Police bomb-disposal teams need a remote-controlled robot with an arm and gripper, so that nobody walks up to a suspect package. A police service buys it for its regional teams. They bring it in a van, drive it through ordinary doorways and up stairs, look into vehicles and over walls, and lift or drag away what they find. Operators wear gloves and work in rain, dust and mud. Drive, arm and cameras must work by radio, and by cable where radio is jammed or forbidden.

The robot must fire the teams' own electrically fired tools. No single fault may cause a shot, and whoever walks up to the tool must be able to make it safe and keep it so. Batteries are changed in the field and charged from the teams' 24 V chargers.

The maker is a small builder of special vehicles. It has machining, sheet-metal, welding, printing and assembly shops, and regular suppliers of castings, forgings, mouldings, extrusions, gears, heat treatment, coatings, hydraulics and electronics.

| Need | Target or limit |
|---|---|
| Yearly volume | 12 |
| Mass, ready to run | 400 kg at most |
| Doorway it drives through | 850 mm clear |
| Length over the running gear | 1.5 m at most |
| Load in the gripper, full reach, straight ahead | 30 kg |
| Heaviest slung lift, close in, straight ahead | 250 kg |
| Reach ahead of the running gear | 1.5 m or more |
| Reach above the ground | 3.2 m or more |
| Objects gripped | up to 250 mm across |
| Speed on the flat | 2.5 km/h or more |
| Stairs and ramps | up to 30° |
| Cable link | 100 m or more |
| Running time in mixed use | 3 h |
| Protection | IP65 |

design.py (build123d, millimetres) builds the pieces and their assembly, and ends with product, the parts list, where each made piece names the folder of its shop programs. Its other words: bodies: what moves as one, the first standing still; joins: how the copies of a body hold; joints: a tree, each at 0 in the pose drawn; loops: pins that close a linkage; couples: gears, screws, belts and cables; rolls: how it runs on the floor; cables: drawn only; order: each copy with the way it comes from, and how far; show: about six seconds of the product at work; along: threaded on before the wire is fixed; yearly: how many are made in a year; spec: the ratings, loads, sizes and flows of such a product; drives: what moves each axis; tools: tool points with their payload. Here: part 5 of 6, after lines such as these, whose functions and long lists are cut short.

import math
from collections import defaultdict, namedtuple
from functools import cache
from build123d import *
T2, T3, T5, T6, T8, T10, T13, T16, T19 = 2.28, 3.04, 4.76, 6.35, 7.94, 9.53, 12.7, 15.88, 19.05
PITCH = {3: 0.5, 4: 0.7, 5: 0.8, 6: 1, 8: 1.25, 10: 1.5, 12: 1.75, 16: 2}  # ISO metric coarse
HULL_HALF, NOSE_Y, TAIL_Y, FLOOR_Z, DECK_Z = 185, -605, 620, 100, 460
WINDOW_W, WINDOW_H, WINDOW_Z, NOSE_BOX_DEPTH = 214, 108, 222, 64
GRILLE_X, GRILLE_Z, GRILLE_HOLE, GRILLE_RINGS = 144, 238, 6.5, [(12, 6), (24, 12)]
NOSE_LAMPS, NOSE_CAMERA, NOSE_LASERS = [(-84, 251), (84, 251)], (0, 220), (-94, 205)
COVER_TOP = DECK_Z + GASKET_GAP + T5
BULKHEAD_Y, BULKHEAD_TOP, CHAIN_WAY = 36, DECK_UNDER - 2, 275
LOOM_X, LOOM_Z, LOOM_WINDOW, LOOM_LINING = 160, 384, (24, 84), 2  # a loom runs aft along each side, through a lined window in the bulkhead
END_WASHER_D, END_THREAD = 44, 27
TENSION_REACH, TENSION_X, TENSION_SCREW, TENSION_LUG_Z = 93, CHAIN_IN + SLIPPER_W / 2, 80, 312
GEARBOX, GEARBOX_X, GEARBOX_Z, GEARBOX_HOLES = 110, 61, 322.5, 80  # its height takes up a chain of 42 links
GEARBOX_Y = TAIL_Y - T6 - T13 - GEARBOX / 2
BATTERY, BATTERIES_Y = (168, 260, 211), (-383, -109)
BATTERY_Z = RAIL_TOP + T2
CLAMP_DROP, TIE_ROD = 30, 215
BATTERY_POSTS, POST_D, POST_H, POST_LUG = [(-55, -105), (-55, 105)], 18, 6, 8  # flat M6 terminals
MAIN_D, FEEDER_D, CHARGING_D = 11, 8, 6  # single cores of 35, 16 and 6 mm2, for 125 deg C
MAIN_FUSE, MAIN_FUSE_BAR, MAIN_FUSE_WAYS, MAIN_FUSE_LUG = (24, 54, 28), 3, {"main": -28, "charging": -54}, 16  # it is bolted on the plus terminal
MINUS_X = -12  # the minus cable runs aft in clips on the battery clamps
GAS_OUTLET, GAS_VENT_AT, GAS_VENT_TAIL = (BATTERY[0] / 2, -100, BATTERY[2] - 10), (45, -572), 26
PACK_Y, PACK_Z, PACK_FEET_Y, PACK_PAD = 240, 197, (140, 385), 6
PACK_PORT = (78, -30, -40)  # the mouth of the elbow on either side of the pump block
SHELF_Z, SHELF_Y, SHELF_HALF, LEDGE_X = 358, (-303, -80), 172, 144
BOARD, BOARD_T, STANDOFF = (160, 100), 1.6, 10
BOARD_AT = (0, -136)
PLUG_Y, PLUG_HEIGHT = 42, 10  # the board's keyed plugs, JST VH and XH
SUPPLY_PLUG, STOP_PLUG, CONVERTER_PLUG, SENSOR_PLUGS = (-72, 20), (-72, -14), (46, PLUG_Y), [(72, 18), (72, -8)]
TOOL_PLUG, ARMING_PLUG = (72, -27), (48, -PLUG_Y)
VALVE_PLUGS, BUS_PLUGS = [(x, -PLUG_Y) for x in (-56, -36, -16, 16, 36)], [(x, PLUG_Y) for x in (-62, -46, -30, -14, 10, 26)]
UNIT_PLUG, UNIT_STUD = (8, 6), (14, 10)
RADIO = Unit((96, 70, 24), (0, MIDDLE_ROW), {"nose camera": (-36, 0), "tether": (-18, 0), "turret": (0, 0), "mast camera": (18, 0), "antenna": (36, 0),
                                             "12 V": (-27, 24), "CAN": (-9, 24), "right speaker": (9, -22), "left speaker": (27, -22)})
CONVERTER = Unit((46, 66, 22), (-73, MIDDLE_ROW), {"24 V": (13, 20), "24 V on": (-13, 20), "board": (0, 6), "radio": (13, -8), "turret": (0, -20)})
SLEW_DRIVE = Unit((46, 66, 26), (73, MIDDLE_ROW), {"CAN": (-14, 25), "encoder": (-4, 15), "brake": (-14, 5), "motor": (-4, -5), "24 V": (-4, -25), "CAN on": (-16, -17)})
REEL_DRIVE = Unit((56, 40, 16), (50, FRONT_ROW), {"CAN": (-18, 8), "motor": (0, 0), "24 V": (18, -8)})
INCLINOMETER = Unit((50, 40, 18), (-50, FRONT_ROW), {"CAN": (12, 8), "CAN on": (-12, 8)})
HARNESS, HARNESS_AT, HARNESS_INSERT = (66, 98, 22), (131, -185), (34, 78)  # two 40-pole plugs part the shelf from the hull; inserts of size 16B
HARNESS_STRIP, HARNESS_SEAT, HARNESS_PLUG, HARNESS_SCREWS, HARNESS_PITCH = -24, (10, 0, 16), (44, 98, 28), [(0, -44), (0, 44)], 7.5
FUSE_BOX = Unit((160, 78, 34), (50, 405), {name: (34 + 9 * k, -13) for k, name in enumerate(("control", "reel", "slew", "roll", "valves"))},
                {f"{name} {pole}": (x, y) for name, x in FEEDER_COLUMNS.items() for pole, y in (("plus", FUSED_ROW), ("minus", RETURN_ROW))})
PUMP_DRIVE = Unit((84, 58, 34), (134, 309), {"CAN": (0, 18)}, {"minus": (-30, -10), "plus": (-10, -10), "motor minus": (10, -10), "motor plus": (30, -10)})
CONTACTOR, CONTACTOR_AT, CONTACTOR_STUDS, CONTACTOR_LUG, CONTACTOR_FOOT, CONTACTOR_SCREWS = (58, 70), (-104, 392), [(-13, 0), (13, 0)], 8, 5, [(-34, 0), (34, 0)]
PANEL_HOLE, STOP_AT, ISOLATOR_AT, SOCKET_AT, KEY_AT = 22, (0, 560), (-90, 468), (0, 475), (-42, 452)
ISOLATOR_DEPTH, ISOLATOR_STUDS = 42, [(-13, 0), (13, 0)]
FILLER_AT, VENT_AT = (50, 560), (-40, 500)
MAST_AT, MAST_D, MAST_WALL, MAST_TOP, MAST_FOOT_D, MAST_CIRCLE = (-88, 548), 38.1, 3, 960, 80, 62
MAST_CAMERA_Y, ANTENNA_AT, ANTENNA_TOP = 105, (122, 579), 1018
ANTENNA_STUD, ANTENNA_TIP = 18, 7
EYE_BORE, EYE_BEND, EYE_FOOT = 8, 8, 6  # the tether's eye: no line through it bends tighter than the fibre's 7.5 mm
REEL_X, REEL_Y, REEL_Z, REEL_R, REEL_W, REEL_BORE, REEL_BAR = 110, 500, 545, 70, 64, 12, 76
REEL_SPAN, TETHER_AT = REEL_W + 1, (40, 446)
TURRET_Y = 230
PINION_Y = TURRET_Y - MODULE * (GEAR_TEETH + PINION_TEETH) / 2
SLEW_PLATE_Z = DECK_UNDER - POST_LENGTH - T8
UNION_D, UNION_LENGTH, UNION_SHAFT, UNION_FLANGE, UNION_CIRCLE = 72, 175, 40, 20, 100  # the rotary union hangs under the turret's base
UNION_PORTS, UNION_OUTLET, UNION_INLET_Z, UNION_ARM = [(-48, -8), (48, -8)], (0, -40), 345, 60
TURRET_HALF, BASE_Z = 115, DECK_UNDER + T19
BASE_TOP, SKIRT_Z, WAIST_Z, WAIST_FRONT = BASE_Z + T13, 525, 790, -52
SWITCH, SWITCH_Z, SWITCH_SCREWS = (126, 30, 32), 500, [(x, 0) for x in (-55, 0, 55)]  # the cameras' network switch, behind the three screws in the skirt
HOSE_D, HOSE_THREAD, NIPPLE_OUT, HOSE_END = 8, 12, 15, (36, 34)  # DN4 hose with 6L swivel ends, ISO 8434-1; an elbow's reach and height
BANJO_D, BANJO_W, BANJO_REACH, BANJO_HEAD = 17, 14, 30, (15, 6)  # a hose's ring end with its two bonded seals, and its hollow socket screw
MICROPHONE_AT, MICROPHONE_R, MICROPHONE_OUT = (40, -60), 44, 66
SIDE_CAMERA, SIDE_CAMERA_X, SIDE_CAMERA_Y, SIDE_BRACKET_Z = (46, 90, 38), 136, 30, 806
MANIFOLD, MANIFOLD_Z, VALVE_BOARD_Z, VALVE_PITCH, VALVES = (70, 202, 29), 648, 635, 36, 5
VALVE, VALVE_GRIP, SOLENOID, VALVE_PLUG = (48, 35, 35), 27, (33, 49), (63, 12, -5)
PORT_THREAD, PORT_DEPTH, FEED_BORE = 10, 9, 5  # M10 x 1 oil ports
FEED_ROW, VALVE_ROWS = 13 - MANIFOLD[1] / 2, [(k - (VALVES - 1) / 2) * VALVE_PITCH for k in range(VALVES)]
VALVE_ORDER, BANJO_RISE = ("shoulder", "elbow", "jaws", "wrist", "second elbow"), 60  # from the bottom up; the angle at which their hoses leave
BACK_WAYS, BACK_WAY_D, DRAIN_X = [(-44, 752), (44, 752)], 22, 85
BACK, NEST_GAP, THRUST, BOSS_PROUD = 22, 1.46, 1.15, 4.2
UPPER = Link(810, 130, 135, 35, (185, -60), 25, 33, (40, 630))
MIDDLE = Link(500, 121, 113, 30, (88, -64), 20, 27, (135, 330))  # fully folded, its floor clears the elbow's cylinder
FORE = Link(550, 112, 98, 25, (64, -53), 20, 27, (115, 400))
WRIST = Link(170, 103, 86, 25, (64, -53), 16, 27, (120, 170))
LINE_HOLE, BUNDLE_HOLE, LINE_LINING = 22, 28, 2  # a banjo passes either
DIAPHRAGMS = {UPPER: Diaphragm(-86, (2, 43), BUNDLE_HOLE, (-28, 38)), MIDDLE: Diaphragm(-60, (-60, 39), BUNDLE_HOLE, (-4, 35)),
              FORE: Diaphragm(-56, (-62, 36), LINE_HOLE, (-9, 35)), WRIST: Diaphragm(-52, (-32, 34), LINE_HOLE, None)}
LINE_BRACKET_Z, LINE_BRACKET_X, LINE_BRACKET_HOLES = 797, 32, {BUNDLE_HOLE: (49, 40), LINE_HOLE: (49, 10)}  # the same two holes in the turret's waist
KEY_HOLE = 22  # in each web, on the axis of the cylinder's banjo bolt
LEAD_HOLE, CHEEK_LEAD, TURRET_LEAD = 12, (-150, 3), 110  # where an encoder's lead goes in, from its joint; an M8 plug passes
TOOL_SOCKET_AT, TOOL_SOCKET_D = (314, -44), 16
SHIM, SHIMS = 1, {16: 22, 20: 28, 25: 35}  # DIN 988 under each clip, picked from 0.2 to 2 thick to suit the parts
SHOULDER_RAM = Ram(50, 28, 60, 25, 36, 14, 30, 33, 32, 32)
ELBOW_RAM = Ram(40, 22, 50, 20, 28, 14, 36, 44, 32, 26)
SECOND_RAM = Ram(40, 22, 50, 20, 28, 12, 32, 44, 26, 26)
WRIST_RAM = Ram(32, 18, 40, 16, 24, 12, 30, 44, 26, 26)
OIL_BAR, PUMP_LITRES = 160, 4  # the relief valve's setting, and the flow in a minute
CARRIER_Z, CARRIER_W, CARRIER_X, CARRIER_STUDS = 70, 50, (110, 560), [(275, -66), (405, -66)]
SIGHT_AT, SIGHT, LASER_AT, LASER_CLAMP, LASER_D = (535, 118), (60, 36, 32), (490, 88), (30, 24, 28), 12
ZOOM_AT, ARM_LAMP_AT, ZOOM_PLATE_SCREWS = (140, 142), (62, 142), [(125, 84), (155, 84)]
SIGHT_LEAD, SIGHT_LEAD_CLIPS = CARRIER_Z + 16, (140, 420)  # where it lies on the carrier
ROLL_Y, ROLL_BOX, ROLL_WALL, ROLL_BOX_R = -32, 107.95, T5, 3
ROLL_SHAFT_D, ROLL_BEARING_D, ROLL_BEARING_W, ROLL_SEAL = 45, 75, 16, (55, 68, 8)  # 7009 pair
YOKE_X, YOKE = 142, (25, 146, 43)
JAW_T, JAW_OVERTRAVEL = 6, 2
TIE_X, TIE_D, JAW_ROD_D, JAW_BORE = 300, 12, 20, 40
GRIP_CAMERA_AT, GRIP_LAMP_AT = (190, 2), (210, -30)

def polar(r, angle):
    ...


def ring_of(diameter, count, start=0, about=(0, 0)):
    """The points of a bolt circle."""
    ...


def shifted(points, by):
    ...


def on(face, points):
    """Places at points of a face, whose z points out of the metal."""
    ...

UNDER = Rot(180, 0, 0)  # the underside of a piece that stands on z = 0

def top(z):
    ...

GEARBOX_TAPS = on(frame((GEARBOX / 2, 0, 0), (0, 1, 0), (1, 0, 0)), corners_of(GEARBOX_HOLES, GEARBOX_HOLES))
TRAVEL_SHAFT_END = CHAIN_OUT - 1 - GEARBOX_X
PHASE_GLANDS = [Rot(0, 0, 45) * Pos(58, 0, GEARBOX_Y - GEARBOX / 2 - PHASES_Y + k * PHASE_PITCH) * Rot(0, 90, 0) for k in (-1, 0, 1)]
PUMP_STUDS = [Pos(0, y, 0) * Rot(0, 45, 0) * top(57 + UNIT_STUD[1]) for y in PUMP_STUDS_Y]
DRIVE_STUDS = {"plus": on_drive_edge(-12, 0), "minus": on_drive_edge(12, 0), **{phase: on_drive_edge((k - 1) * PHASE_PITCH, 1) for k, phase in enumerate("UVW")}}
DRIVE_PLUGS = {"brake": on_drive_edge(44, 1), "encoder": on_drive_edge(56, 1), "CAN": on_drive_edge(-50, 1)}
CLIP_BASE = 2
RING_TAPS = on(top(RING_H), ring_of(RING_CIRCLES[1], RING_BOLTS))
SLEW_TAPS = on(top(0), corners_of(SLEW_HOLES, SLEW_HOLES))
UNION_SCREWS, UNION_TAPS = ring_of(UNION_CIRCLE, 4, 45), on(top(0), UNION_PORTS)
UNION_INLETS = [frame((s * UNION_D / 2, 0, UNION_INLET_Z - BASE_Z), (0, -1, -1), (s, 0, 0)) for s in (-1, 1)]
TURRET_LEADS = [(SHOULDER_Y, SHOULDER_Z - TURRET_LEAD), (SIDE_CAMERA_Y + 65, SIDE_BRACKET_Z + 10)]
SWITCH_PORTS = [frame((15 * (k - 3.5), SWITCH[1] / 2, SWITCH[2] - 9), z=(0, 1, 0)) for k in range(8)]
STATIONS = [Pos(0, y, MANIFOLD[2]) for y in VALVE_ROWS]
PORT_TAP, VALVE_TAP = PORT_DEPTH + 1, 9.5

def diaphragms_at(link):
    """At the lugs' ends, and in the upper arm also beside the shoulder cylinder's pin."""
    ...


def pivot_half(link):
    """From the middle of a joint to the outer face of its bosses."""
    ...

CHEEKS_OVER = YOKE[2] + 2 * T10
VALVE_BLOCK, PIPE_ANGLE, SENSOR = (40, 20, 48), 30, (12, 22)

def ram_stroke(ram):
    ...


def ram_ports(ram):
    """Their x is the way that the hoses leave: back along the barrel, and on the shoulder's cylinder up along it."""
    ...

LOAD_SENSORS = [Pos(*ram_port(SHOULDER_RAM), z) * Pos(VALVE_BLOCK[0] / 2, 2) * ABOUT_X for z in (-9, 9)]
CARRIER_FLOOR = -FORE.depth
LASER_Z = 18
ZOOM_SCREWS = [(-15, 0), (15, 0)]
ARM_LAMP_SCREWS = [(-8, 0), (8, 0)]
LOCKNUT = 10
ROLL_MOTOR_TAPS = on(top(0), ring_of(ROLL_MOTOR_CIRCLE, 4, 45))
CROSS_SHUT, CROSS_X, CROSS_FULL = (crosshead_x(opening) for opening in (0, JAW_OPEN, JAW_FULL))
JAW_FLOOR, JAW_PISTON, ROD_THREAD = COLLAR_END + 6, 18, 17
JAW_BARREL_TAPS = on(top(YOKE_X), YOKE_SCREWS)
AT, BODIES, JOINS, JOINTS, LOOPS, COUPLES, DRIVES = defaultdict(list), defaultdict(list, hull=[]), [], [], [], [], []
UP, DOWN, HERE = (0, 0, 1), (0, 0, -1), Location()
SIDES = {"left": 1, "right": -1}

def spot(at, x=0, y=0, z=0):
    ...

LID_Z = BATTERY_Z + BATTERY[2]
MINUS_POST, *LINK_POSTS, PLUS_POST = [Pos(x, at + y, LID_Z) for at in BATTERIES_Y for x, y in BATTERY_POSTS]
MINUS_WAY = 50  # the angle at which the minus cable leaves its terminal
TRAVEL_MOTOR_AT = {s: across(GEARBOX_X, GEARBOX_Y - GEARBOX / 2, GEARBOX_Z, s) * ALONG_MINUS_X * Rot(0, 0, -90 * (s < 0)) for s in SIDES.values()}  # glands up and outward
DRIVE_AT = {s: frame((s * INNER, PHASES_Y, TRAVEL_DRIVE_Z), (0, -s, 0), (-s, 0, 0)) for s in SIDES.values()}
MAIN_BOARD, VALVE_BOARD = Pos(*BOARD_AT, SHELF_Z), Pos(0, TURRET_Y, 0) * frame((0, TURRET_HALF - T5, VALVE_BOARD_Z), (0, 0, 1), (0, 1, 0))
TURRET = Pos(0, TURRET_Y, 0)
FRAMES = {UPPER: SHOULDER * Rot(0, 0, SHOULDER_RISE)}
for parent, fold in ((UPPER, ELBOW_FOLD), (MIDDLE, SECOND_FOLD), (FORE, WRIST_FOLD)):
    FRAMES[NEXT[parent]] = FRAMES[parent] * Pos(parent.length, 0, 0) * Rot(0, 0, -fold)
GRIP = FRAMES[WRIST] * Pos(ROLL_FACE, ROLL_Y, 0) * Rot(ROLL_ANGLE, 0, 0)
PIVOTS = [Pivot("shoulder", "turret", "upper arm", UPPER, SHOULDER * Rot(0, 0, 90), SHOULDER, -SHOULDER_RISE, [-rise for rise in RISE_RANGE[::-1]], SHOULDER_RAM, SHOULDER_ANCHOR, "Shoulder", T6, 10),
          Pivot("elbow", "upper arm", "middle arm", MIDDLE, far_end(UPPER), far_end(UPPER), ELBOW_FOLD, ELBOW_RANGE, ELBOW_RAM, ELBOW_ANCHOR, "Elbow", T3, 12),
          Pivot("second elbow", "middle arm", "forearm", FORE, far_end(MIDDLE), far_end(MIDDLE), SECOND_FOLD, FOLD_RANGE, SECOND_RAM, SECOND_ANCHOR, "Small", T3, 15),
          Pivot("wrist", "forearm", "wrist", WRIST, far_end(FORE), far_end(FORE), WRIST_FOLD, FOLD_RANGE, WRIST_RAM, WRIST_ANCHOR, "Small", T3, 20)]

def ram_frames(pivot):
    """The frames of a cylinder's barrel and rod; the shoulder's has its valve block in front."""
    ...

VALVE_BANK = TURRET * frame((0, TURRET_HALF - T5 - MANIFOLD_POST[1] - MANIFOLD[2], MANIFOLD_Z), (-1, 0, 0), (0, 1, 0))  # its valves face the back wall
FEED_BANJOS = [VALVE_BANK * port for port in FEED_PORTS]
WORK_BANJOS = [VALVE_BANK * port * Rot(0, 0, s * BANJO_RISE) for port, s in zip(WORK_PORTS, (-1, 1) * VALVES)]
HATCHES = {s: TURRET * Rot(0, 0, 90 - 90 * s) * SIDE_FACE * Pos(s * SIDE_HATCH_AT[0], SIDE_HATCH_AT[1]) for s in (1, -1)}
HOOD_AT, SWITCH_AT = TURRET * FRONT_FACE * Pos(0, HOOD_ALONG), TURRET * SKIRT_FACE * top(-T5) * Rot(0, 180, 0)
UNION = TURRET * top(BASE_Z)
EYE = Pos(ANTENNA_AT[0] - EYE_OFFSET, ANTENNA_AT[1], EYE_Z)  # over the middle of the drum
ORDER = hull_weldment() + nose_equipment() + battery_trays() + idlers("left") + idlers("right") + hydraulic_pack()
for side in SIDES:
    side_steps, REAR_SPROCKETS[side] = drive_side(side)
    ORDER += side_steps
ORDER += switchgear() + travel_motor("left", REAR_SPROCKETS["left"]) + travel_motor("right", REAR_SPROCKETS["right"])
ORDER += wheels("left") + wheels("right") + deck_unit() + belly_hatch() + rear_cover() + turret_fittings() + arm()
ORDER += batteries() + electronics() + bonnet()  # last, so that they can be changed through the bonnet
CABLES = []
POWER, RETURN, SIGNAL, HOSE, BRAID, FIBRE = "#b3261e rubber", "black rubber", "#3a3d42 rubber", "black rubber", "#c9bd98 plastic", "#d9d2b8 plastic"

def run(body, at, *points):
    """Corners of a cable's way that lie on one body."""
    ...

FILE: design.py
def in_hull(*points):
    return run("hull", HERE, *points)


def in_turret(*points):
    return run("turret", TURRET, *points)


def lay(diameter, finish, corners, bend=3.1):
    """A cable through corners, each rounded to that many diameters, or to a radius of its own, where the legs allow."""
    legs, radii = [b[1] - a[1] for a, b in zip(corners, corners[1:])], [corner[2] if len(corner) > 2 else bend * diameter for corner in corners[1:]]
    wants = [0] + [radius * math.tan(math.radians(a.get_angle(b)) / 2) for radius, a, b in zip(radii, legs, legs[1:])] + [0]
    shares = [min(1, 0.98 * leg.length / (a + b + 1e-6)) for leg, a, b in zip(legs, wants, wants[1:])]
    through = [(*corners[0], legs[0])]
    for k, (body, at, *_) in enumerate(corners[1:-1]):
        reach = max(wants[k + 1] * min(shares[k:k + 2]), 2)
        through += [(body, at - legs[k].normalized() * reach, legs[k]), (body, at + legs[k + 1].normalized() * reach, legs[k + 1])]
    through.append((*corners[-1], legs[-1]))
    through[1:-1] = [point for point, after in zip(through[1:], through[2:]) if (after[1] - point[1]).length > 3]
    CABLES.append({"d": diameter, "finish": finish, "through": [[body, [round(v, 2) for v in at], [round(v, 4) for v in leg.normalized()]] for body, at, leg in through]})


def off(point, x=0, y=0, z=0):
    return point[0] + x, point[1] + y, point[2] + z


def at_level(point, z):
    return point[0], point[1], z


def at_depth(point, y):
    return point[0], y, point[2]


def shelf_plug(unit, name):
    return *shifted([unit.plugs[name]], unit.at)[0], SHELF_Z + T3 + unit.size[2] + UNIT_PLUG[1]


def board_plug(plug):
    return *shifted([plug], BOARD_AT)[0], SHELF_Z + STANDOFF + BOARD_T + PLUG_HEIGHT


def on_bulkhead(unit, name):
    """The tip of a plug or stud."""
    at, (_, height) = (unit.plugs[name], UNIT_PLUG) if name in unit.plugs else (unit.studs[name], UNIT_STUD)
    return at[0] + unit.at[0], BULKHEAD_Y - unit.size[2] - height, at[1] + unit.at[1]


LEFT, RIGHT = SIDES.values()
LOOM_ROWS = (349, 359, 369, 380, 392, 404, 412.5, 419.5)  # a cable's lane in a loom is its side, its row and how far outward it lies
HARNESS_Z, BONNET_ROOM = SHELF_Z + T3 + HARNESS_SEAT[2] + HARNESS_PLUG[2] / 2, 347


def in_loom(lane, *places):
    side, row, out = lane
    return [(side * (LOOM_X + out), y, LOOM_ROWS[row]) for y in places]


def into_plug(side, end, out, up):
    """The last stretch of a lead of the hull, into the front (-1) or rear end of that side's harness plug."""
    mouth = (side * (HARNESS_AT[0] + HARNESS_SEAT[0] + out), HARNESS_AT[1] + end * HARNESS_PLUG[1] / 2, HARNESS_Z + up)
    return [off(mouth, y=end * 16), mouth]


def along_loom(diameter, lane, joins_at, *corners):
    """A lead that joins its lane at that y, and runs forward to the harness plug."""
    side, row, out = lane
    lay(diameter, SIGNAL, in_hull(*corners, *in_loom(lane, joins_at, -70), *into_plug(side, 1, 7 + 1.3 * out, 4 * (row - 4))))


def to_radio(diameter, lane, joins_at, name, turn, *corners):
    """Antenna, fibre and Ethernet leads pass no harness plug."""
    end = shelf_plug(RADIO, name)
    lay(diameter, RETURN, in_hull(*corners, *in_loom(lane, joins_at, turn), at_level(end, LOOM_ROWS[lane[1]] - 2), end))


def supply_cables():
    lug, stud = POST_D / 2, UNIT_STUD[0] / 2
    lay(MAIN_D, POWER, in_hull(spot(LINK_POSTS[0], 0, lug, POST_LUG), spot(LINK_POSTS[1], 0, -lug, POST_LUG)))
    bar, clipped = off(on_bulkhead(FUSE_BOX, "battery minus"), 0, 4.5, -stud), LID_Z + T3 + CLIP_BASE + MAIN_D / 2
    minus = [spot(MINUS_POST, *polar(r, MINUS_WAY), POST_LUG) for r in (lug, (MINUS_X - BATTERY_POSTS[0][0]) / math.cos(math.radians(MINUS_WAY)))]
    lay(MAIN_D, RETURN, in_hull(minus[0], at_level(minus[1], clipped), (MINUS_X, -100, clipped), at_level(bar, LID_Z + MAIN_D / 2), bar))
    main, charging = (spot(PLUS_POST, -MAIN_FUSE[0] / 2, y, MAIN_FUSE_LUG) for y in MAIN_FUSE_WAYS.values())
    isolated, live = ((x, y - stud, COVER_TOP - T5 - ISOLATOR_DEPTH - CONTACTOR_LUG) for x, y in shifted(ISOLATOR_STUDS, ISOLATOR_AT))
    lay(MAIN_D, POWER, in_hull(main, off(main, -12), *in_loom((RIGHT, 1, 0), main[1], 346), at_depth(live, 400), live))
    socket, common = (*SOCKET_AT, COVER_TOP - 28), on_bulkhead(FUSE_BOX, "battery minus")
    for finish, out, corners in ((POWER, CHARGING_D / 2, [charging]), (RETURN, -CHARGING_D / 2, [common, at_depth(common, -46)])):
        lane, pole = in_loom((RIGHT, 0, CHARGING_D / 2 + out), corners[-1][1], 350 + out), off(socket, -out, out)
        lay(CHARGING_D, finish, in_hull(*corners, *lane, *[off(corner, -out, out) for corner in ((-110, 392, 387), (-60, 414, 380))], at_level(pole, 404), pole))
    front = BULKHEAD_Y - CONTACTOR[1] - CONTACTOR_LUG
    closed, switched = ((x + s * stud, front, z) for s, (x, z) in zip((-1, 1), shifted(CONTACTOR_STUDS, CONTACTOR_AT)))
    lay(MAIN_D, POWER, in_hull(isolated, at_depth(isolated, 418), *in_loom((RIGHT, 4, 0), 366, front), closed))
    rail = off(on_bulkhead(FUSE_BOX, "battery plus"), -stud, 4.5)
    lay(MAIN_D, POWER, in_hull(switched, off(switched, 19), off(rail, -19), rail))
    tap, control = off(closed, stud, 0, stud), (FUSE_BOX.at[0] - FUSE_BOX.size[0] / 2, 14, 432)
    lay(6, POWER, in_hull(tap, at_level(tap, 430), off(control, -28), control))

def feeders():
    """A core of 16 mm2 for each pole and each phase, behind an 80 A fuse."""
    for pole, finish, row in (("plus", POWER, 5), ("minus", RETURN, 3)):
        for name, s in SIDES.items():
            start, end = on_bulkhead(FUSE_BOX, f"{name} {pole}"), spot(DRIVE_AT[s] * DRIVE_STUDS[pole])
            lane, y = (s, row if s == LEFT else 8 - row, 0), -34 if s == LEFT else -43 - 5 * row
            z = max(LOOM_ROWS[lane[1]], end[2] + 26)
            lay(FEEDER_D, finish, in_hull(start, at_depth(start, y), *in_loom(lane, y, 295), (end[0], 340, z), at_level(end, z), end))
        start, end = on_bulkhead(FUSE_BOX, "pump " + pole), on_bulkhead(PUMP_DRIVE, pole)
        lay(FEEDER_D, finish, in_hull(start, at_depth(start, -46), (end[0], -46, start[2]), at_depth(end, -46), end))
        start, stud, lane = on_bulkhead(PUMP_DRIVE, "motor " + pole), Pos(0, PACK_Y, PACK_Z) * PUMP_STUDS[pole == "plus"], (LEFT, 0, 4.5 * (row - 4))
        end = spot(stud)
        lay(FEEDER_D, finish, in_hull(start, at_depth(start, -34), *in_loom(lane, -34, end[1]), spot(stud, z=100), end))
    for s in SIDES.values():
        studs = sorted((spot(DRIVE_AT[s] * DRIVE_STUDS[phase]) for phase in "UVW"), key=lambda stud: -stud[1])
        for gland, stud in zip((TRAVEL_MOTOR_AT[s] * gland for gland in PHASE_GLANDS), studs):
            lay(FEEDER_D, RETURN, in_hull(spot(gland), at_level(stud, GEARBOX_Z + abs(stud[0]) - GEARBOX_X), stud))


def on_stator(angle, z=315):
    """Outward from the slip ring."""
    return [(*shifted([polar(r, angle)], (0, TURRET_Y))[0], z) for r in (UNION_D / 2, 75)]


def motor_leads():
    motor_y, slew_z = GEARBOX_Y - GEARBOX / 2, SLEW_PLATE_Z - 40
    for s, out in ((LEFT, 5), (RIGHT, -3)):
        for name, y, radius, angle, z in (("brake", motor_y - 148, 45, 58, 378), ("encoder", motor_y - 181, 30, 72, 389)):
            (x, rise), end = polar(radius, angle), spot(DRIVE_AT[s] * DRIVE_PLUGS[name])
            lane = s * (GEARBOX_X + x * (z - GEARBOX_Z) / rise)
            lay(4, SIGNAL, in_hull((s * (GEARBOX_X + x), y, GEARBOX_Z + rise), (lane, y, z), (lane, end[1], z), at_level(end, z), end))
        plug = spot(DRIVE_AT[s] * DRIVE_PLUGS["CAN"])
        along_loom(4, (s, 6, out), plug[1], plug, off(plug, z=20))
    for diameter, start, y, out, joins_at in ((6, (112, PINION_Y - 9, slew_z), 72, 0, 53), (4, (138, PINION_Y - 4, slew_z), 75, 6, 57)):
        along_loom(diameter, (LEFT, 2, out), joins_at, start, at_depth(start, y), (start[0], y, LOOM_ROWS[2]))
    encoder = (25, PINION_Y, slew_z - 48)
    along_loom(4, (LEFT, 2, -6), 52, encoder, off(encoder, 35), (95, 52, 285), (100, 52, LOOM_ROWS[2]))
    for shift in (-5, 0, 5):
        start = (-60, PACK_Y + shift, PACK_Z + 40)
        along_loom(4, (RIGHT, 2, shift), 194 + 2 * shift, start, off(start, -42), (-112, 250 + 1.5 * shift, LOOM_ROWS[2]))
    start = on_bulkhead(PUMP_DRIVE, "CAN")
    lay(4, SIGNAL, in_hull(start, at_depth(start, -22), (136, -73, 368), *into_plug(LEFT, 1, -10, -8)))


def control_leads():
    for name, diameter, out in (("reel", 4, -14), ("slew", 6, -6)):
        start = on_bulkhead(FUSE_BOX, name)
        lay(diameter, SIGNAL, in_hull(start, at_depth(start, -70), *into_plug(LEFT, 1, out, 0)))
    start, coil = on_bulkhead(FUSE_BOX, "control"), (CONTACTOR_AT[0], BULKHEAD_Y - CONTACTOR[1], CONTACTOR_AT[1] + 21)
    lay(5, SIGNAL, in_hull(start, at_depth(start, -78), (-125, -80, 394), *into_plug(RIGHT, 1, -6, 0)))
    lay(4, SIGNAL, in_hull(coil, at_depth(coil, -80), *into_plug(RIGHT, 1, -14, 8)))
    stop, key = (*STOP_AT, COVER_TOP - 42), (*KEY_AT, COVER_TOP - 42)
    along_loom(5, (RIGHT, 6, 6.5), 490, stop, at_level(stop, 406), (-120, 530, 408))
    along_loom(4, (RIGHT, 6, 1.5), 470, off(key, -3), at_level(off(key, -3), 404), (-60, 500, 405), (-125, 505, 408))
    antenna, dome, crown = (*ANTENNA_AT, COVER_TOP - ANTENNA_STUD), (MAST_AT[0], MAST_AT[1] + MAST_CAMERA_Y), MAST_TOP + 28
    to_radio(5, (LEFT, 7, 6), 520, "antenna", -75, antenna, at_level(antenna, LOOM_ROWS[7]))
    to_radio(6, (LEFT, 7, -1), 470, "mast camera", -60, (*dome, MAST_TOP), (*dome, crown), (*MAST_AT, crown), (*MAST_AT, 419), (-40, 520, 419), (120, 515, LOOM_ROWS[7]))
    beside, (x, y) = REEL_SPAN / 2 + T3, TETHER_AT
    joint, motor = (REEL_X - beside - 28, REEL_Y, REEL_Z), (REEL_X + beside + 15, REEL_Y - 24, REEL_Z)
    to_radio(3, (LEFT, 6, -3.5), 385, "tether", -77, joint, off(joint, -26), (x - 1.6, y, 520), (x - 1.6, y, 408))
    along_loom(3, (LEFT, 6, 0), 400, motor, (motor[0], 420, REEL_Z), (x, 425, 500), (x + 1.6, y, 490), (x + 1.6, y, 416))
    # To the slip ring: valve and roll supply, 12 V, arming, CAN and Ethernet
    for name, y, out, leaves_at, angle in (("valves", -24, -3.5, 185, 0), ("roll", -33, 4, 205, 18)):
        start = on_bulkhead(FUSE_BOX, name)
        lay(6, SIGNAL, in_hull(start, at_depth(start, y), *in_loom((LEFT, 4, out), y, leaves_at), (125, leaves_at + 25, 375), *on_stator(angle)[::-1]))
    along_loom(4, (LEFT, 6, -7.5), 150, *on_stator(36), (115, 255, 378), (135, 180, 404))
    to_radio(5, (LEFT, 7, -7), 136, "turret", -45, *on_stator(54), (105, 262, 378), (122, 165, 400))
    along_loom(5, (RIGHT, 6, -7.5), 150, *on_stator(165), (-92, 225, 360), (-130, 178, 398))
    lay(4, SIGNAL, in_hull(*on_stator(115), (-30, 291, 376), at_level(off(key, 3), 378), off(key, 3)))


def nose_leads():
    wall = NOSE_Y + T6 + NOSE_BOX_DEPTH
    over_batteries = lambda x, y, z: [(x, y, z), (x, wall + 14, z), (x, wall + 14, BONNET_ROOM), (x, wall + 60, BONNET_ROOM + 3)]
    units = [(x, wall - T2, z, out) for (x, z), out in zip((*NOSE_LAMPS, NOSE_LASERS), (-10, -10, 0))] + [(s * GRILLE_X, NOSE_Y + T6 + 26, GRILLE_Z, 10) for s in (-1, 1)]
    for x, y, z, out in units:
        s = LEFT if x > 0 else RIGHT
        lay(4, SIGNAL, in_hull(*over_batteries(x, y, z), (s * (122 + out), -320, 380), *into_plug(s, -1, out, 0)))
    end = shelf_plug(RADIO, "nose camera")
    lay(4, SIGNAL, in_hull(*over_batteries(NOSE_CAMERA[0], wall - T2, NOSE_CAMERA[1]), (-6, -300, 398), at_level(end, 407), end))


def jumper(diameter, start, end, level):
    """A lead on the shelf: up from one plug, across at one of six levels, and down into another."""
    z = 396 + 4.5 * level
    lay(diameter, SIGNAL, in_hull(start, at_level(start, z), at_level(end, z), end))


def shelf_leads():
    """From the harness sockets each lead has a place of its own along the seal."""
    lamps = board_plug(VALVE_PLUGS[1])
    leads = {RIGHT: [(5, board_plug(STOP_PLUG), 7, 5), (4, board_plug(VALVE_PLUGS[0]), 5, 0), (4, off(lamps, -2), 4, 0), (4, board_plug(VALVE_PLUGS[2]), 8, 1),
                     (4, board_plug(VALVE_PLUGS[3]), 9, 0), (4, board_plug(VALVE_PLUGS[4]), 3, 3), (4, board_plug(SENSOR_PLUGS[0]), 6, 4), (4, board_plug(SENSOR_PLUGS[1]), 11, 0),
                     (4, board_plug(BUS_PLUGS[0]), 10, 1), (5, shelf_plug(CONVERTER, "24 V"), 2, 2), (5, shelf_plug(CONVERTER, "turret"), 1, 2), (4, shelf_plug(RADIO, "right speaker"), 0, 3)],
             LEFT: [(4, off(lamps, 2), 0, 1), (4, board_plug(BUS_PLUGS[4]), 11, 1), (4, board_plug(BUS_PLUGS[5]), 7, 0), (6, shelf_plug(SLEW_DRIVE, "24 V"), 3, 5),
                    (6, shelf_plug(SLEW_DRIVE, "motor"), 4, 4), (4, shelf_plug(SLEW_DRIVE, "brake"), 5, 3), (4, shelf_plug(SLEW_DRIVE, "encoder"), 6, 3), (4, shelf_plug(SLEW_DRIVE, "CAN on"), 1, 3),
                    (4, shelf_plug(REEL_DRIVE, "24 V"), 9, 2), (3, shelf_plug(REEL_DRIVE, "motor"), 2, 0), (4, shelf_plug(RADIO, "left speaker"), 10, 2)]}
    for s, some in leads.items():
        for diameter, end, slot, level in some:
            jumper(diameter, (s * (HARNESS_AT[0] + HARNESS_STRIP), HARNESS_AT[1] + (slot - 5.5) * HARNESS_PITCH, SHELF_Z + T3 + HARNESS[2]), end, level)
    for unit, name, plug, level in ((CONVERTER, "24 V on", SUPPLY_PLUG, 2), (CONVERTER, "board", CONVERTER_PLUG, 5), (INCLINOMETER, "CAN", BUS_PLUGS[1], 2),
                                    (RADIO, "CAN", BUS_PLUGS[2], 2), (SLEW_DRIVE, "CAN", BUS_PLUGS[3], 3)):
        jumper(4, shelf_plug(unit, name), board_plug(plug), level)
    jumper(4, shelf_plug(CONVERTER, "radio"), shelf_plug(RADIO, "12 V"), 3)
    jumper(4, shelf_plug(INCLINOMETER, "CAN on"), shelf_plug(REEL_DRIVE, "CAN"), 2)


def tether():
    """From the front of the drum up through the eye; its free end, which is plugged to the console, hangs over the lip."""
    drum, lip = polar(REEL_R - 3, 162), EYE_BORE / 2 - 1
    lay(2, FIBRE, in_hull((REEL_X, REEL_Y + drum[0], REEL_Z + drum[1])) + run("hull", EYE, (0, -lip, -3), (0, -1.5, 9), (0, 14, 12), (0, 24, 6), (0, 25, -40)), 4)


# Up the arm the lines run in two bundles, one either side of the cylinders. Each is clamped at the turret's waist and in every diaphragm.
# Between two clamps it is laid longer than the straightest pose asks, and the rest lies in a bow beside the cylinder, which deepens as the joint folds.
LINKS = [(pivot.child, pivot.link) for pivot in PIVOTS]
BOW_RADIUS, TURRET_BOW = 40, [(0, 0, 780), (0, 0, 835), (-10, 84, 900)]  # its corners: outward and aft of the clamp, and height
BOWS = {UPPER: [(0, -48), (140, 2), (470, 2), (640, -95)], MIDDLE: [(-10, -42), (70, -60), (205, -60), (275, 8), (385, -88)],
        FORE: [(-10, -52), (60, -62), (365, -62), (425, 18), (490, -80)], WRIST: [(45, -10), (95, ROLL_Y), (130, ROLL_Y)]}
ELBOW_HOSE_SAG = (105, -104)  # these two hoses run inside the shoulder's bow, and make up their length in the upper arm
# How far from the middle of its bundle a line lies, and at what angle from outward: in the first two links, the forearm and the wrist
LANES = {"elbow": [(30, 270)], "second elbow": [(8, 120)], "wrist": [(8, 180)], "jaws": [(8, 240), (4.8, 255), (4.8, 300)],
         "elbow lead": [(9.5, 75)], "second elbow lead": [(9.5, 42)], "sight lead": [(9.5, 12)], "wrist lead": [(9.5, -18), (6.8, 70)],
         "forearm lead": [(0, 0), (5.8, 140)], "grip lead": [(9, -60), (5.8, 0), (5.8, 60)]}
# The free loops from the roll housing's windows to the gripper, about the roll axis; each is 200 mm longer than a full roll asks
ROLL_CENTRE = FRAMES[WRIST] * Pos(0, ROLL_Y)
HOSE_LOOPS = {-1: [(340, -4, -76), (450, -45, -103), (605, -100, -156), (620, -24, -116)], 1: [(346, -4, 83), (330, -10, 145), (235, -2, 215), (270, 80, 195), (430, 30, 120)]}
LEAD_LOOP = [(326, 12, 76), (310, 15, 135), (225, 25, 215), (265, 95, 190), (410, 72, 118)]


def up_the_arm(line, side, last, leaves_at):
    """A line's way in its bundle, from under the turret's waist to where it leaves it in the last link."""
    x, y = LINE_BRACKET_HOLES[BUNDLE_HOLE]
    middle, stages = in_turret(*[(-side * (x + out), y + aft, z) for out, aft, z in TURRET_BOW]), [0] * len(TURRET_BOW)
    for k, (body, link) in enumerate(LINKS):
        middle += run(body, FRAMES[link], *[(x, y, side * DIAPHRAGMS[link].bundle[1]) for x, y in BOWS[link]])
        stages += [min(max(k - 1 - (x <= 0), 0), len(LANES[line]) - 1) for x, _ in BOWS[link]]
        if link is last:
            count = len(middle) - sum(x > leaves_at for x, _ in BOWS[link])
    ups = [Vector(0, (b - a).Z, (a - b).Y).normalized() for (_, a), (_, b) in zip(middle, middle[1:])]
    places = [polar(*LANES[line][stage]) for stage in stages]
    corners = [(body, at + Vector(-side * out, 0, 0) + (before + after) * (up / (1 + before.dot(after))), BOW_RADIUS)
               for (body, at), (out, up), before, after in zip(middle, places, ups[:1] + ups, ups + ups[-1:])]
    return [corners[0][:2], *corners[1:count]]


def ferrule(body, banjo, reach):
    """Where a hose leaves its banjo, and a corner that far on."""
    return run(body, banjo, (BANJO_REACH, 0, BANJO_W / 2), (BANJO_REACH + reach, 0, BANJO_W / 2))


def hull_hoses():
    filler, neck = (*FILLER_AT, COVER_TOP - 28), (0, PACK_Y + 70, PACK_Z + 74)
    lay(10, HOSE, in_hull(filler, off(filler, z=-36), (12, 400, 403), (0, 400, 310), off(neck, z=36), neck))
    vent = (*GAS_VENT_AT, WINDOW_Z + WINDOW_H / 2 + GAS_VENT_TAIL)
    for y, out, ahead in zip(BATTERIES_Y, (24, 36), (-3, 3)):
        outlet = off(GAS_OUTLET, 0, y, BATTERY_Z)
        lay(6, HOSE, in_hull(outlet, off(outlet, out), (outlet[0] + out, vent[1] - ahead, 326), (vent[0], vent[1] - ahead, 326), off(vent, y=-ahead)))
    for s, inlet in zip((-1, 1), UNION_INLETS):
        port = (s * PACK_PORT[0], PACK_Y + PACK_PORT[1], PACK_Z + PACK_PORT[2])
        elbow = run("hull", UNION * inlet, (HOSE_END[0] + 16, 0, HOSE_END[1]), (HOSE_END[0], 0, HOSE_END[1]))
        lay(HOSE_D, HOSE, in_hull(port, off(port, y=-70), (s * 86, 150, 270)) + elbow)


def arm_hoses():
    for outlet, feed in zip(UNION_TAPS[::-1], FEED_BANJOS):
        lay(HOSE_D, HOSE, run("turret", UNION * outlet, (0, 0, sum(HOSE_END) - 20), (0, 0, MANIFOLD_Z + FEED_ROW - BASE_Z)) + ferrule("turret", feed, 0)[:1])
    for side in (1, -1):
        banks = {line: ferrule("turret", WORK_BANJOS[2 * row + (side > 0)], reach) for row, (line, reach) in enumerate(zip(VALVE_ORDER, (85, 86, 82, 49, 16)))}
        for pivot, (body, link) in zip(PIVOTS, [(None, None)] + LINKS):
            port = ram_frames(pivot)[0] * ram_ports(pivot.ram)[(side > 0) == bool(link)]
            if link:
                (y, z), walls = DIAPHRAGMS[link].hose, diaphragms_at(link)
                corners = [ELBOW_HOSE_SAG] * (link is UPPER) + [(walls[0] - 60, y), (walls[-1] - 25, y)]
                way_there = up_the_arm(pivot.name, side, link, 0) + run(body, FRAMES[link], *[(*corner, side * z) for corner in corners])
                lay(HOSE_D, HOSE, banks[pivot.name] + way_there + ferrule(pivot.name + " barrel", port, 8)[::-1], BOW_RADIUS / HOSE_D)
            else:
                lay(HOSE_D, HOSE, banks[pivot.name] + ferrule(pivot.name + " barrel", port, 65)[::-1], BOW_RADIUS / HOSE_D)
        inside = run("wrist", ROLL_CENTRE, (215, -4, side * 41), (272, -4, side * 41), (306, -4, side * 60))
        swivel = run("gripper", GRIP, (YOKE_X - 20, -side * 44, side * 45), (YOKE_X - 20, -side * 44, side * 8))
        lay(HOSE_D, HOSE, banks["jaws"] + up_the_arm("jaws", side, WRIST, 130) + inside, 6)
        lay(HOSE_D, BRAID, inside[-1:] + run("wrist", ROLL_CENTRE, *HOSE_LOOPS[side]) + swivel, 16)


def from_driver(plug, s, slot, level, lane, inside=22):
    """From a plug of the valve driver, at that level under its cover and by that lane, through its slot in that side's hole of the back wall."""
    (x, z), y = ([*ring_of(14, 8, 0, BACK_WAYS[0]), BACK_WAYS[0]] if s == RIGHT else ring_of(13, 7, 0, BACK_WAYS[1]))[slot], TURRET_HALF + 30 + 2 * level
    start = (plug[1], TURRET_HALF - T5 + STANDOFF + BOARD_T + PLUG_HEIGHT, VALVE_BOARD_Z + plug[0])
    return in_turret(start, at_depth(start, y), (lane, y, (start[2] + z) / 2), (x, y, z), (x, TURRET_HALF - inside, z))


def from_slip_ring(slot, z):
    x, y = ring_of(18, 7, 0, UNION_OUTLET)[slot]
    return in_turret((x, y, BASE_TOP + 4), (x, y, z))


def from_switch(port):
    return run("turret", SWITCH_AT * SWITCH_PORTS[port], (0, 0, -3), (0, 0, 24))


def past_the_cylinder(x, y):
    return in_turret((x, y, 590), (x, y + 35, 690))


def turret_cables():
    for diameter, slot, rise, lane, bend, driver in ((6, 0, 510, (66, -65), (57, 51, 738), (SUPPLY_PLUG, LEFT, 6, 4, 36)),
                                                     (4, 2, 519, (57, -16), (61, 63, 742), (BUS_PLUGS[0], LEFT, 0, 4, 53)),
                                                     (5, 5, 507, (59, -62), (54, 30, 755), (CONVERTER_PLUG, LEFT, 4, 2, 31)),
                                                     (4, 1, 509, (61, -33), (63, 58, 745), (ARMING_PLUG, LEFT, 1, 4, 2))):
        lay(diameter, SIGNAL, from_slip_ring(slot, rise) + past_the_cylinder(*lane) + in_turret(bend) + from_driver(*driver)[::-1])
    bridge = [(0, 2, 0), (0, 10, 21), (0, -10, 21), (0, -2, 0)]  # on the valve driver's stop plug
    lay(2, POWER, run("turret", VALVE_BOARD * Pos(*STOP_PLUG, STANDOFF + BOARD_T + PLUG_HEIGHT), *bridge))
    supply = from_slip_ring(6, SWITCH_Z + 4)
    lay(5, SIGNAL, supply + run("turret", SWITCH_AT, (3, 4, SWITCH[2])))
    lay(5, SIGNAL, from_slip_ring(3, 539) + from_switch(4)[::-1])
    for row, (*driver, x, z) in enumerate(((6, 0, -16, -54, 740), (4, 5, -52, -74, 748), (5, 3, -53, -72, 744), (8, 0, -52, -54, 749), (7, 2, -48, -51, 764))):
        plug, way_in = spot(TURRET.inverse() * VALVE_BANK * STATIONS[row], *VALVE_PLUG), from_driver(VALVE_PLUGS[row], RIGHT, *driver)
        lane = at_depth(plug, 32 + 5 * row)
        lay(4, SIGNAL, way_in + in_turret((x, lane[1], z), lane, plug))
    for plug, sensor, driver, corners in zip(SENSOR_PLUGS, LOAD_SENSORS, ((5, 5, 29), (3, 0, 20)),
                                             (((64, 35, 763), (60, -40, 709), (-7, -66, 696)), ((57, 28, 762), (43, -52, 713), (21, -60, 671)))):
        lay(4, SIGNAL, from_driver(plug, LEFT, *driver) + in_turret(*corners)
            + run("shoulder barrel", ram_frames(PIVOTS[0])[0] * sensor, (0, 0, SENSOR[1] + 29), (0, 0, SENSOR[1])))
    for s, port, lane, corner in ((1, 0, (74, -64), (63, 79, 779)), (-1, 7, (-54, -65), (-64, 65, 775))):
        y, z = TURRET_LEADS[1]
        lay(4, SIGNAL, from_switch(port) + past_the_cylinder(*lane)
            + in_turret(corner, (s * 44, y, z), (s * 90, y, z), (s * SIDE_CAMERA_X, y + 10, z - 29), (s * SIDE_CAMERA_X, SIDE_CAMERA_Y + SIDE_CAMERA[1] / 2, z - 29)))
    lay(4, SIGNAL, from_switch(3) + run("turret", HOOD_AT, (1.5, 0, -19), (1.5, 0, 13)))
    lay(3, SIGNAL, run("turret", HOOD_AT, (-2, 0, 13), (-2, 0, -18)) + in_turret((-70, -80, 572), (-77, -29, 581)) + run("turret", HATCHES[-1] * Pos(*MICROPHONE_AT), (0, 0, -30), (0, 0, T3 - 15)))


def arm_cables():
    def through_cheek(pivot, shift):
        (x, y), face = CHEEK_LEAD, pivot_half(pivot.link) - BOSS_PROUD
        return run(pivot.parent, pivot.cheeks, (x + shift, y + shift, face - 28), (x + shift, y + shift, face + 16))

    for k, (pivot, leaves_at, driver) in enumerate(zip(PIVOTS, (0, 470, 275, 365), ((0, 0, 8), (2, 5, -47), (3, 2, 7), (1, 2, 5)))):
        face, lead = pivot_half(pivot.link) - BOSS_PROUD, from_driver(BUS_PLUGS[1 + k], RIGHT, *driver, 22 if k else 40)
        if k:
            lead += up_the_arm(pivot.name + " lead", 1, LINKS[k - 1][1], leaves_at) + through_cheek(pivot, 1.5)
        else:
            lead += in_turret((-61, 73, 852)) + run("turret", pivot.cheeks, (-TURRET_LEAD, 0, face - 31), (-TURRET_LEAD, 0, face + 17))
        lay(4, SIGNAL, lead + run(pivot.parent, pivot.cheeks, (-75, 0, face + 10), (-50, 0, face + 10)), 4)
    fore, wrist, (x, y), second = FRAMES[FORE], FRAMES[WRIST], TOOL_SOCKET_AT, PIVOTS[2]
    from_turret = lambda port, lane, corner: from_switch(port) + past_the_cylinder(*lane) + in_turret(corner)
    zoom = (ZOOM_AT[0] - 50, CARRIER_FLOOR + 28, ZOOM_AT[1])
    lay(6, SIGNAL, from_turret(2, (-73, -46), (-62, 45, 730)) + up_the_arm("forearm lead", 1, FORE, 60)
        + run("forearm", fore, (260, -59, 34), (x, y, 24), (x, y, 84), (150, -34, 90), (0, -40, 100), off(zoom, -75), zoom), 4)
    lay(4, SIGNAL, run("forearm", fore, off(zoom, y=-10), off(zoom, -62, -10), off(zoom, -62, -55), (ARM_LAMP_AT[0] - 12, zoom[1] - 55, zoom[2])), 4)
    on_shelf, edge = CARRIER_FLOOR + T3 + CLIP_BASE + 2, CARRIER_Z + CARRIER_W + 5
    sight, laser = (SIGHT_AT[0] - 30, CARRIER_FLOOR - 19, SIGHT_AT[1]), (LASER_AT[0] - 25, CARRIER_FLOOR - LASER_Z, LASER_AT[1])
    lay(4, BRAID, from_turret(6, (-55, -33), (-77, 15, 732)) + up_the_arm("sight lead", 1, MIDDLE, 275) + through_cheek(second, -1.5)
        + run(second.parent, second.cheeks, (-140, -62, 80), (-60, -88, 92))
        + run("forearm", fore, (15, -25, 88), (95, on_shelf, SIGHT_LEAD), (435, on_shelf, SIGHT_LEAD), (460, on_shelf, edge), (470, CARRIER_FLOOR - 12, edge), off(sight, -18), sight), 4)
    lay(3, SIGNAL, run("forearm", fore, off(sight, y=-8), off(sight, -65, -8), off(laser, -25), laser), 4)
    lay(5, SIGNAL, from_driver(TOOL_PLUG, LEFT, 2, 4, -22) + up_the_arm("forearm lead", -1, FORE, 60)
        + run("forearm", fore, (260, -60, -36), (x, y, -23), (x, y, 10 - FORE.width / 2)), 4)
    lay(6, SIGNAL, from_slip_ring(4, 512) + past_the_cylinder(54, -24) + in_turret((49, 18, 747)) + up_the_arm("grip lead", -1, WRIST, 130)
        + run("wrist", ROLL_CENTRE, (186, 3, -38), (204, 20, -41), (215, *polar(29, -45))))
    camera, lamp = (GRIP_CAMERA_AT[0] - 41, GRIP_CAMERA_AT[1], CHEEKS_OVER / 2 + 23), (GRIP_LAMP_AT[0] - 12, GRIP_LAMP_AT[1], CHEEKS_OVER / 2 + 18)
    lay(5, SIGNAL, from_turret(5, (-58, -58), (-68, 17, 731)) + up_the_arm("grip lead", 1, WRIST, 130) + run("wrist", ROLL_CENTRE, (200, 5, 41), (272, 5, 41), (306, 8, 60), *LEAD_LOOP)
        + run("gripper", GRIP, off(camera, -40, 0, 42), off(camera, -40), camera), 4)
    lay(3, SIGNAL, run("gripper", GRIP, off(camera, y=-8), off(camera, -16, -8), (camera[0] - 16, *lamp[1:]), lamp), 4)


supply_cables()
feeders()
motor_leads()
control_leads()
nose_leads()
shelf_leads()
tether()
hull_hoses()
arm_hoses()
turret_cables()
arm_cables()

# The pieces

PAINT, BLACK, BRIGHT = "#2c313a paint", "#141414 paint", "aluminium"
SHEET_AL, BAR_AL, STRONG_AL = "aluminium 5052-H32", "aluminium 6061-T6", "aluminium 7075-T6"
STEEL, STAINLESS, SHAFT_STEEL = "structural steel S355", "stainless steel 304", "alloy steel 42CrMo4"


def made(material, finish, *names):
    return {name: {"folder": name.lower().replace(" ", "_"), "material": material, "finish": finish} for name in names}


def bought(sold_as, material, finish, grams, *threads):
    return {"bought": sold_as, "material": material, "finish": finish, "grams": grams, **({"threads": [t for some in threads for t in some]} if threads else {})}


def taps(size, depth, places, pitch=None, male=False):
    return [{"male": male, "d": size, "pitch": pitch or PITCH[size], "from": spot(at), "to": spot(at, z=-depth)} for at in places]


def studs(size, length, places, pitch=None):
    return taps(size, length, places, pitch, True)


def link_pieces(name):
    return [f"{name} {kind}" for kind in ("web", "top", "floor", "lug", "diaphragm", "tube")]


def ram_pieces(size, ram, barrel_grams, rod_grams):
    name = f"double-acting hydraulic cylinder {ram.bore}/{ram.rod} x {ram_stroke(ram):.0f}, {OIL_BAR} bar, with counterbalance valves and self-lubricating bushes in both eyes"
    name += ", and a pressure sensor on each chamber" * (ram is SHOULDER_RAM)
    return {size + " barrel": bought(name, "steel", BLACK, barrel_grams, taps(PORT_THREAD, PORT_TAP, ram_ports(ram), 1)), size + " piston rod": bought(name, "steel", "chrome", rod_grams)}


TRAVEL = "brushless gear motor 24 V 1 kW 3000 rpm with 29:1 bevel planetary gearbox, splined shaft, brake and encoder"
SLEW = "gear motor 24 V 200 W 3000 rpm with 320:1 planetary and worm gearbox, brake and absolute encoder"
ROLL = "gear motor 24 V 120 W 2000 rpm with 200:1 planetary gearbox, brake, battery-free multi-turn absolute encoder and CAN drive"
FIBRE_JOINT, REEL_MOTOR = "flanged fibre-optic rotary joint with hollow 12 mm rotor", "flat gear motor 24 V 10 W 270 rpm, back-drivable"
ROTARY_UNION = "rotary union with two 250 bar oil ways, slip ring (8 x 15 A, CAN, Ethernet) and absolute CAN encoder"
SLEWING_RING, WHEEL, STAIR_WHEEL = "sealed four-point ball slewing ring 135 x 290 x 40, with dowel hole and slot", "wheel 9 inch 5 x 100 with knobby tyre 410 x 126", "wheel 9 inch 5 x 100 with block tyre 330 x 50"
JAW_CYLINDER = f"double-acting hydraulic cylinder {JAW_BORE}/{JAW_ROD_D} x {CROSS_FULL - CROSS_SHUT + JAW_OVERTRAVEL:.0f}, {OIL_BAR} bar, with pilot check valve and live swivels"
SCREW_STANDARDS = {"Cap screw": "ISO4762", "Button screw": "ISO7380", "Countersunk screw": "ISO10642", "Hex bolt": "ISO4017", "Set screw": "ISO4026", "Lock nut": "ISO7040", "Thin nut": "ISO4035",
                   "Washer": "ISO7089"}
SHELF_NAMES = {"Slew drive": ("motor drive 24 V 15 A with CAN, encoder input and brake output", 120),
               "Reel drive": ("four-quadrant servo drive 24 V 2 A with current control and CAN", 50), "Converter": ("DC converter 24 V to 12 V 100 W, with a 5 A fuse on its third output", 150),
               "Radio": ("IP radio 12 V with CAN gateway, three Ethernet ports with PoE, fibre port and audio amplifier", 280), "Inclinometer": ("two-axis inclinometer 12 V with CAN", 60)}
FOOT_TAPS, LAMP_TAPS = taps(4, 10, on(UNDER, ZOOM_SCREWS)), taps(4, 8, on(UNDER, ARM_LAMP_SCREWS))

PIECES = {
    **made(SHEET_AL, PAINT, "Hull side", "Hull belly", "Nose box", "Nose box end", "Tension lug", "Deck frame", "Bonnet rail", "Floor rail", "Bulkhead", "Motor plate", "Shelf ledge", "Deck", "Rear cover",
           "Bonnet", "Bonnet bar", "Bonnet lug", "Bonnet rib", "Belly hatch", "Side hatch", "Microphone hatch", "Side bracket", "Board cover", "Board cover end",
           "Mast head", "Shoulder cover", "Elbow cover"),
    **made(SHEET_AL, BRIGHT, "Battery tray", "Battery clamp", "Electronics shelf"),
    **made("foam", "black rubber", "Bonnet gasket", "Rear gasket", "Board gasket", "Belly gasket"),
    **made(BAR_AL, PAINT, "Mast foot", "Mast tube"),
    **made("brass C360", "brass", "Magnet holder"),
    **made(BAR_AL, BRIGHT, "Axle housing", "Wheel spacer", "Idler wheel", "Turret foot", "Slew post", "Manifold", "Laser clamp", "Roll housing", "Zoom plate"),
    **made(STRONG_AL, BRIGHT, "Hub", "Face plate", "Roll cartridge"),
    **made(SHAFT_STEEL, "zinc steel", "Axle", "Idler pin", "Roll shaft", "Crosshead", "Jaw pivot pin", "Jaw link pin",
           *[f"{pivot.name.capitalize()} {kind}" for pivot in PIVOTS for kind in ("pin", "rod pin", "anchor pin")]),
    **made(SHAFT_STEEL, "blackened steel", "Yoke", "Jaw cheek", "Camera cheek", "Slew gear", "Slew pinion"),
    **made("steel C45", "blackened steel", "Bearing sleeve", "Axle collar", "Blank collar"),
    **made(STEEL, "zinc steel", "End washer", "Idler washer", "Slew plate", "Motor clamp", "Slipper plate", "Slipper sleeve"),
    **made(STEEL, PAINT, "Turret base", "Turret side", "Turret other side", "Turret front", "Turret back", "Turret lug", "Carrier stud", "Pin keeper", "Middle arm rib",
           *link_pieces("Upper arm"), *link_pieces("Middle arm"), *link_pieces("Forearm"), *[f"{size} {kind}" for size in ("Shoulder", "Elbow", "Small") for kind in ("doubler", "boss")]),

    **made(STAINLESS, "stainless steel", *link_pieces("Wrist"), "Wrist flange", "Wrist pin keeper", "Keeper plate", "Latch plate", "Carrier", "Sight guard", "Reel bracket", "Reel bar", "Tie sleeve", "Tie washer", "Jaw spacer"),
    **made("stainless steel 420", "stainless steel", "Jaw plate", "Jaw filler", "Jaw link"),
    **made("acetal (POM)", "#e6dfc8 plastic", "Chain slipper", "Reel drum"),
    **made("ASA", "#cfc8b4 plastic", "Camera hood"),
    **made("phosphor bronze", "bronze", "Shoulder bush", "Elbow bush", "Small bush"),
    **made("FR4", "green", "Control board"),
    **made(STEEL, PAINT, "Manifold post", "Line bracket"), **made(STAINLESS, "stainless steel", "Zoom guard"), **made(BAR_AL, "black aluminium", "Tether eye"),
    **{name: {"bought": f"{SCREW_STANDARDS[name.rpartition(' ')[0]]} {name.rpartition(' ')[2]}"} for name in AT if name.rpartition(" ")[0] in SCREW_STANDARDS},
    "Battery rod": {"bought": f"ROD M8x{TIE_ROD}"}, "Standoff": {"bought": "STANDOFF M3x10"}, "Dowel": bought("hardened dowel pin ISO 8734 10 m6 x 40", "steel", "steel", 25),  # captive between the cheeks
    "Ring dowel": {"bought": "ISO2338 8x24"}, "Magnet": bought("encoder magnet 6 x 3, diametrically magnetised", "NdFeB", "nickel", 0.6),
    "Idler bearing outer": bought("sealed ball bearing 6004-2RS", "steel", "steel", 45), "Idler bearing inner": bought("sealed ball bearing 6004-2RS", "steel", "steel", 24),
    "E-clip 10": {"bought": "DIN6799 10"}, "E-clip 12": {"bought": "DIN6799 12"},
    **{f"Circlip {size}": {**bought(f"circlip DIN 471 {size} x 1.2", "spring steel", "blackened steel", grams), "flexible": True} for size, grams in ((20, 1.6), (25, 2.3))},
    **{name: bought(f"split grommet for a {size}", "rubber NBR", "black rubber", 1) for name, size in (("Cheek grommet", "12 mm hole in 8 mm plate"), ("Turret grommet", "12 mm hole in 6 mm plate"),
                                                                                                 ("Plate grommet", "12 mm hole in 5 mm plate"), ("Web grommet", "16 mm hole in 3 mm plate"),
                                                                                                 ("Way grommet", "22 mm hole in 5 mm plate"))},
    **{f"Shim {size}": bought(f"shim ring DIN 988 {size} x {outside} x {SHIM}", "steel", "steel", grams) for (size, outside), grams in zip(SHIMS.items(), (1.4, 2.4, 3.7))},
    **{f"Line clamp {hole}": bought(f"split cable grommet with clamping neck and strap, for a {hole} mm hole in 5 mm plate", "rubber NBR", "black rubber", grams) for hole, grams in ((LINE_HOLE, 3), (BUNDLE_HOLE, 4))},
    "Web plug": bought(f"blind grommet for a {KEY_HOLE} mm hole in 3 mm plate", "rubber NBR", "#2c313a rubber", 1),
    "Loom grommet": bought("edge grommet for a 24 x 84 mm window in 6 mm plate", "rubber NBR", "black rubber", 6),
    "Loom clamp": bought("padded loom strap 20 x 80 on a bonding base", "PA6", "black plastic", 18),
    **{name: bought(f"bonded clip for {diameter} mm cable", "PA6", "black plastic", grams) for name, diameter, grams in (("Cable clip", MAIN_D, 1), ("Lead clip", 4, 0.5))},
    "Grease nipple": bought("grease nipple DIN 71412 A M6", "steel", "zinc steel", 3, studs(6, 5.5, [HERE])),
    "Cover buffer": bought("self-adhesive rubber buffer 40 x 30 x 15", "rubber", "black rubber", 19),
    "Tool socket": bought("sealed firing and tool socket M16 with cap", "brass", "#a5281e plastic", 30, studs(TOOL_SOCKET_D, 10, [HERE], 1.5)),
    "Socket nut": bought("panel nut M16 x 1.5", "brass", "nickel", 4, taps(TOOL_SOCKET_D, 4, [top(4)], 1.5)),
    "Spring pin": bought("slotted spring pin ISO 8752 4 x 40", "spring steel", "stainless steel", 3),  # 4.5 across when free; drawn solid and as fitted
    "Pack pad": bought("rubber mount 30 x 6 with steel sleeve for M8", "rubber NBR", "black rubber", 9),
    "Gasket spacer": bought("spacer ring 5.3 x 9 x 2", "stainless steel", "stainless steel", 0.7),
    "Oil filler": bought("oil filler cap M22 x 1.5 with breather and hose tail", "aluminium", BLACK, 45, studs(PANEL_HOLE, 16, [HERE], 1.5)),
    "Hull vent": bought("membrane vent M12, IP67", "stainless steel", "stainless steel", 18, studs(12, 12, [HERE])),
    "Battery vent": bought("flame-arresting bulkhead vent M12 with hose tail", "stainless steel", "stainless steel", 20, studs(12, 12, [HERE])),
    "Battery pad": bought("self-adhesive cellular rubber pad 25 x 18 x 3", "foam", "black rubber", 0.5),
    "Terminal boot": bought("insulating boot for an M6 battery terminal", "rubber", "black rubber", 4),
    "Fuse boot": bought("insulating cap for an M6 bolt head", "rubber", "black rubber", 2),
    "Tension screw": bought(f"set screw M12 x {TENSION_SCREW} with locking patch", "steel", "zinc steel", 60, studs(12, TENSION_SCREW, [HERE])),
    "Thumb screw": bought("knurled thumb screw M10 x 22 with tapered dog point", "stainless steel", "stainless steel", 48, studs(10, 10, [HERE])),
    "Panel nut": bought("panel nut M22 x 1.5", "brass", "nickel", 12, taps(PANEL_HOLE, 6, [top(6)], 1.5)),
    "Locknut": bought("self-locking bearing locknut M45 x 1.5", "steel", "steel", 120, taps(ROLL_SHAFT_D, LOCKNUT, [top(LOCKNUT)], 1.5)),
    **{name: bought(f"parallel key {size}", "steel", "steel", grams) for name, size, grams in (("Hub key", "10 x 8 x 36", 21), ("Pinion key", "8 x 7 x 32", 13), ("Roll key", "6 x 6 x 25", 7))},
    "Axle bearing cup": bought("taper roller bearing 32007", "steel", "steel", 90), "Axle bearing cone": bought("taper roller bearing 32007", "steel", "steel", 135),
    "Roll bearing outer": bought("angular contact ball bearing 7009", "steel", "steel", 115), "Roll bearing inner": bought("angular contact ball bearing 7009", "steel", "steel", 135),
    "Axle seal": bought("double lip shaft seal 45 x 62 x 7", "rubber NBR", "black rubber", 15), "Roll seal": bought("lip shaft seal 55 x 68 x 8", "rubber NBR", "black rubber", 16),
    "V-ring": bought("V-ring seal 200", "rubber NBR", "black rubber", 35),
    "Rim": bought(WHEEL, "aluminium", "#c9c7c0 paint", 1500), "Tyre": bought(WHEEL, "rubber", "black rubber", 2900),
    "Stair rim": bought(STAIR_WHEEL, "aluminium", "#c9c7c0 paint", 950), "Stair tyre": bought(STAIR_WHEEL, "rubber", "black rubber", 1000),
    "Idler tyre": bought("solid rubber tyre ring 200 x 224 x 16", "rubber", "black rubber", 145),
    "Sprocket": bought("sprocket 10B-1, 19 teeth, 1 1/8 inch hexagon bore", "steel", "blackened steel", 640),
    "Large sprocket": bought("sprocket 10B-1, 32 teeth, 1 1/8 inch hexagon bore", "steel", "blackened steel", 1560),
    "Motor sprocket": bought("sprocket 10B-1, 12 teeth, splined bore ISO 14 6 x 21 x 25", "steel", "blackened steel", 250),
    "Axle chain": bought("roller chain 10B-1, 76 links", "steel", "blackened steel", 1120), "Motor chain": bought("roller chain 10B-1, 42 links", "steel", "blackened steel", 620),
    "Travel gearbox": bought(TRAVEL, "aluminium", "#4a5560 paint", 5200, taps(8, 18, GEARBOX_TAPS)), "Travel shaft": bought(TRAVEL, "steel", "steel", 700, taps(12, END_THREAD, [top(TRAVEL_SHAFT_END)])),
    "Travel motor": bought(TRAVEL, "aluminium", BLACK, 5000), "Travel brake": bought(TRAVEL, "steel", "zinc steel", 1100), "Travel encoder": bought(TRAVEL, "aluminium", BLACK, 120),
    "Slew gearbox": bought(SLEW, "aluminium", "#4a5560 paint", 2200, taps(6, 14, SLEW_TAPS)), "Slew shaft": bought(SLEW, "steel", "steel", 420),
    "Slew motor": bought(SLEW, "aluminium", BLACK, 1200), "Slew brake": bought(SLEW, "steel", "zinc steel", 300), "Slew encoder": bought(SLEW, "aluminium", BLACK, 100),
    "Roll gearbox": bought(ROLL, "steel", "steel", 1550, taps(5, 11, ROLL_MOTOR_TAPS)), "Roll output": bought(ROLL, "steel", "steel", 220),
    "Roll motor": bought(ROLL, "aluminium", BLACK, 650), "Roll brake": bought(ROLL, "steel", "zinc steel", 250), "Roll encoder": bought(ROLL, "aluminium", BLACK, 40),
    "Outer ring": bought(SLEWING_RING, "steel", "blackened steel", 8400, taps(10, 22, RING_TAPS)), "Inner ring": bought(SLEWING_RING, "steel", "blackened steel", 6000),
    **ram_pieces("Shoulder", SHOULDER_RAM, 3850, 2100), **ram_pieces("Elbow", ELBOW_RAM, 2450, 1200),
    **ram_pieces("Second elbow", SECOND_RAM, 2250, 1080), **ram_pieces("Wrist", WRIST_RAM, 1550, 700),
    "Jaw barrel": bought(JAW_CYLINDER, "aluminium", BRIGHT, 1050, taps(8, 18, JAW_BARREL_TAPS)), "Jaw rod": bought(JAW_CYLINDER, "steel", "chrome", 520, studs(12, ROD_THREAD - 3, [top(ROD_THREAD - 3)])),
    "Hydraulic pack": bought(f"hydraulic power pack 24 V 1.3 kW, {PUMP_LITRES} L/min, {OIL_BAR} bar, with 4 L tank, drain, filter, relief and unloading valves, and pressure and level sensors", "steel", "#3b4148 paint", 17000),
    "Valve": bought("proportional 4/3 spool valve NG4, ISO 4401-02-01-0-05, 24 V 0.7 A", "steel", "blackened steel", 800),
    "Banjo": bought("ring end DIN 7642 for M10 x 1, crimped on its DN4 hose, with two bonded seals", "steel", "zinc steel", 24),
    "Banjo bolt": bought("hollow screw M10 x 1 with hexagon socket, 250 bar", "steel", "zinc steel", 16, studs(PORT_THREAD, PORT_DEPTH - 1, [top(-BANJO_W)], 1)),
    "Hose nipple": bought("stud coupling 6L, M10 x 1 to M12 x 1.5", "steel", "zinc steel", 17, studs(PORT_THREAD, 8, [HERE], 1), studs(HOSE_THREAD, 9, [top(NIPPLE_OUT)], 1.5)),
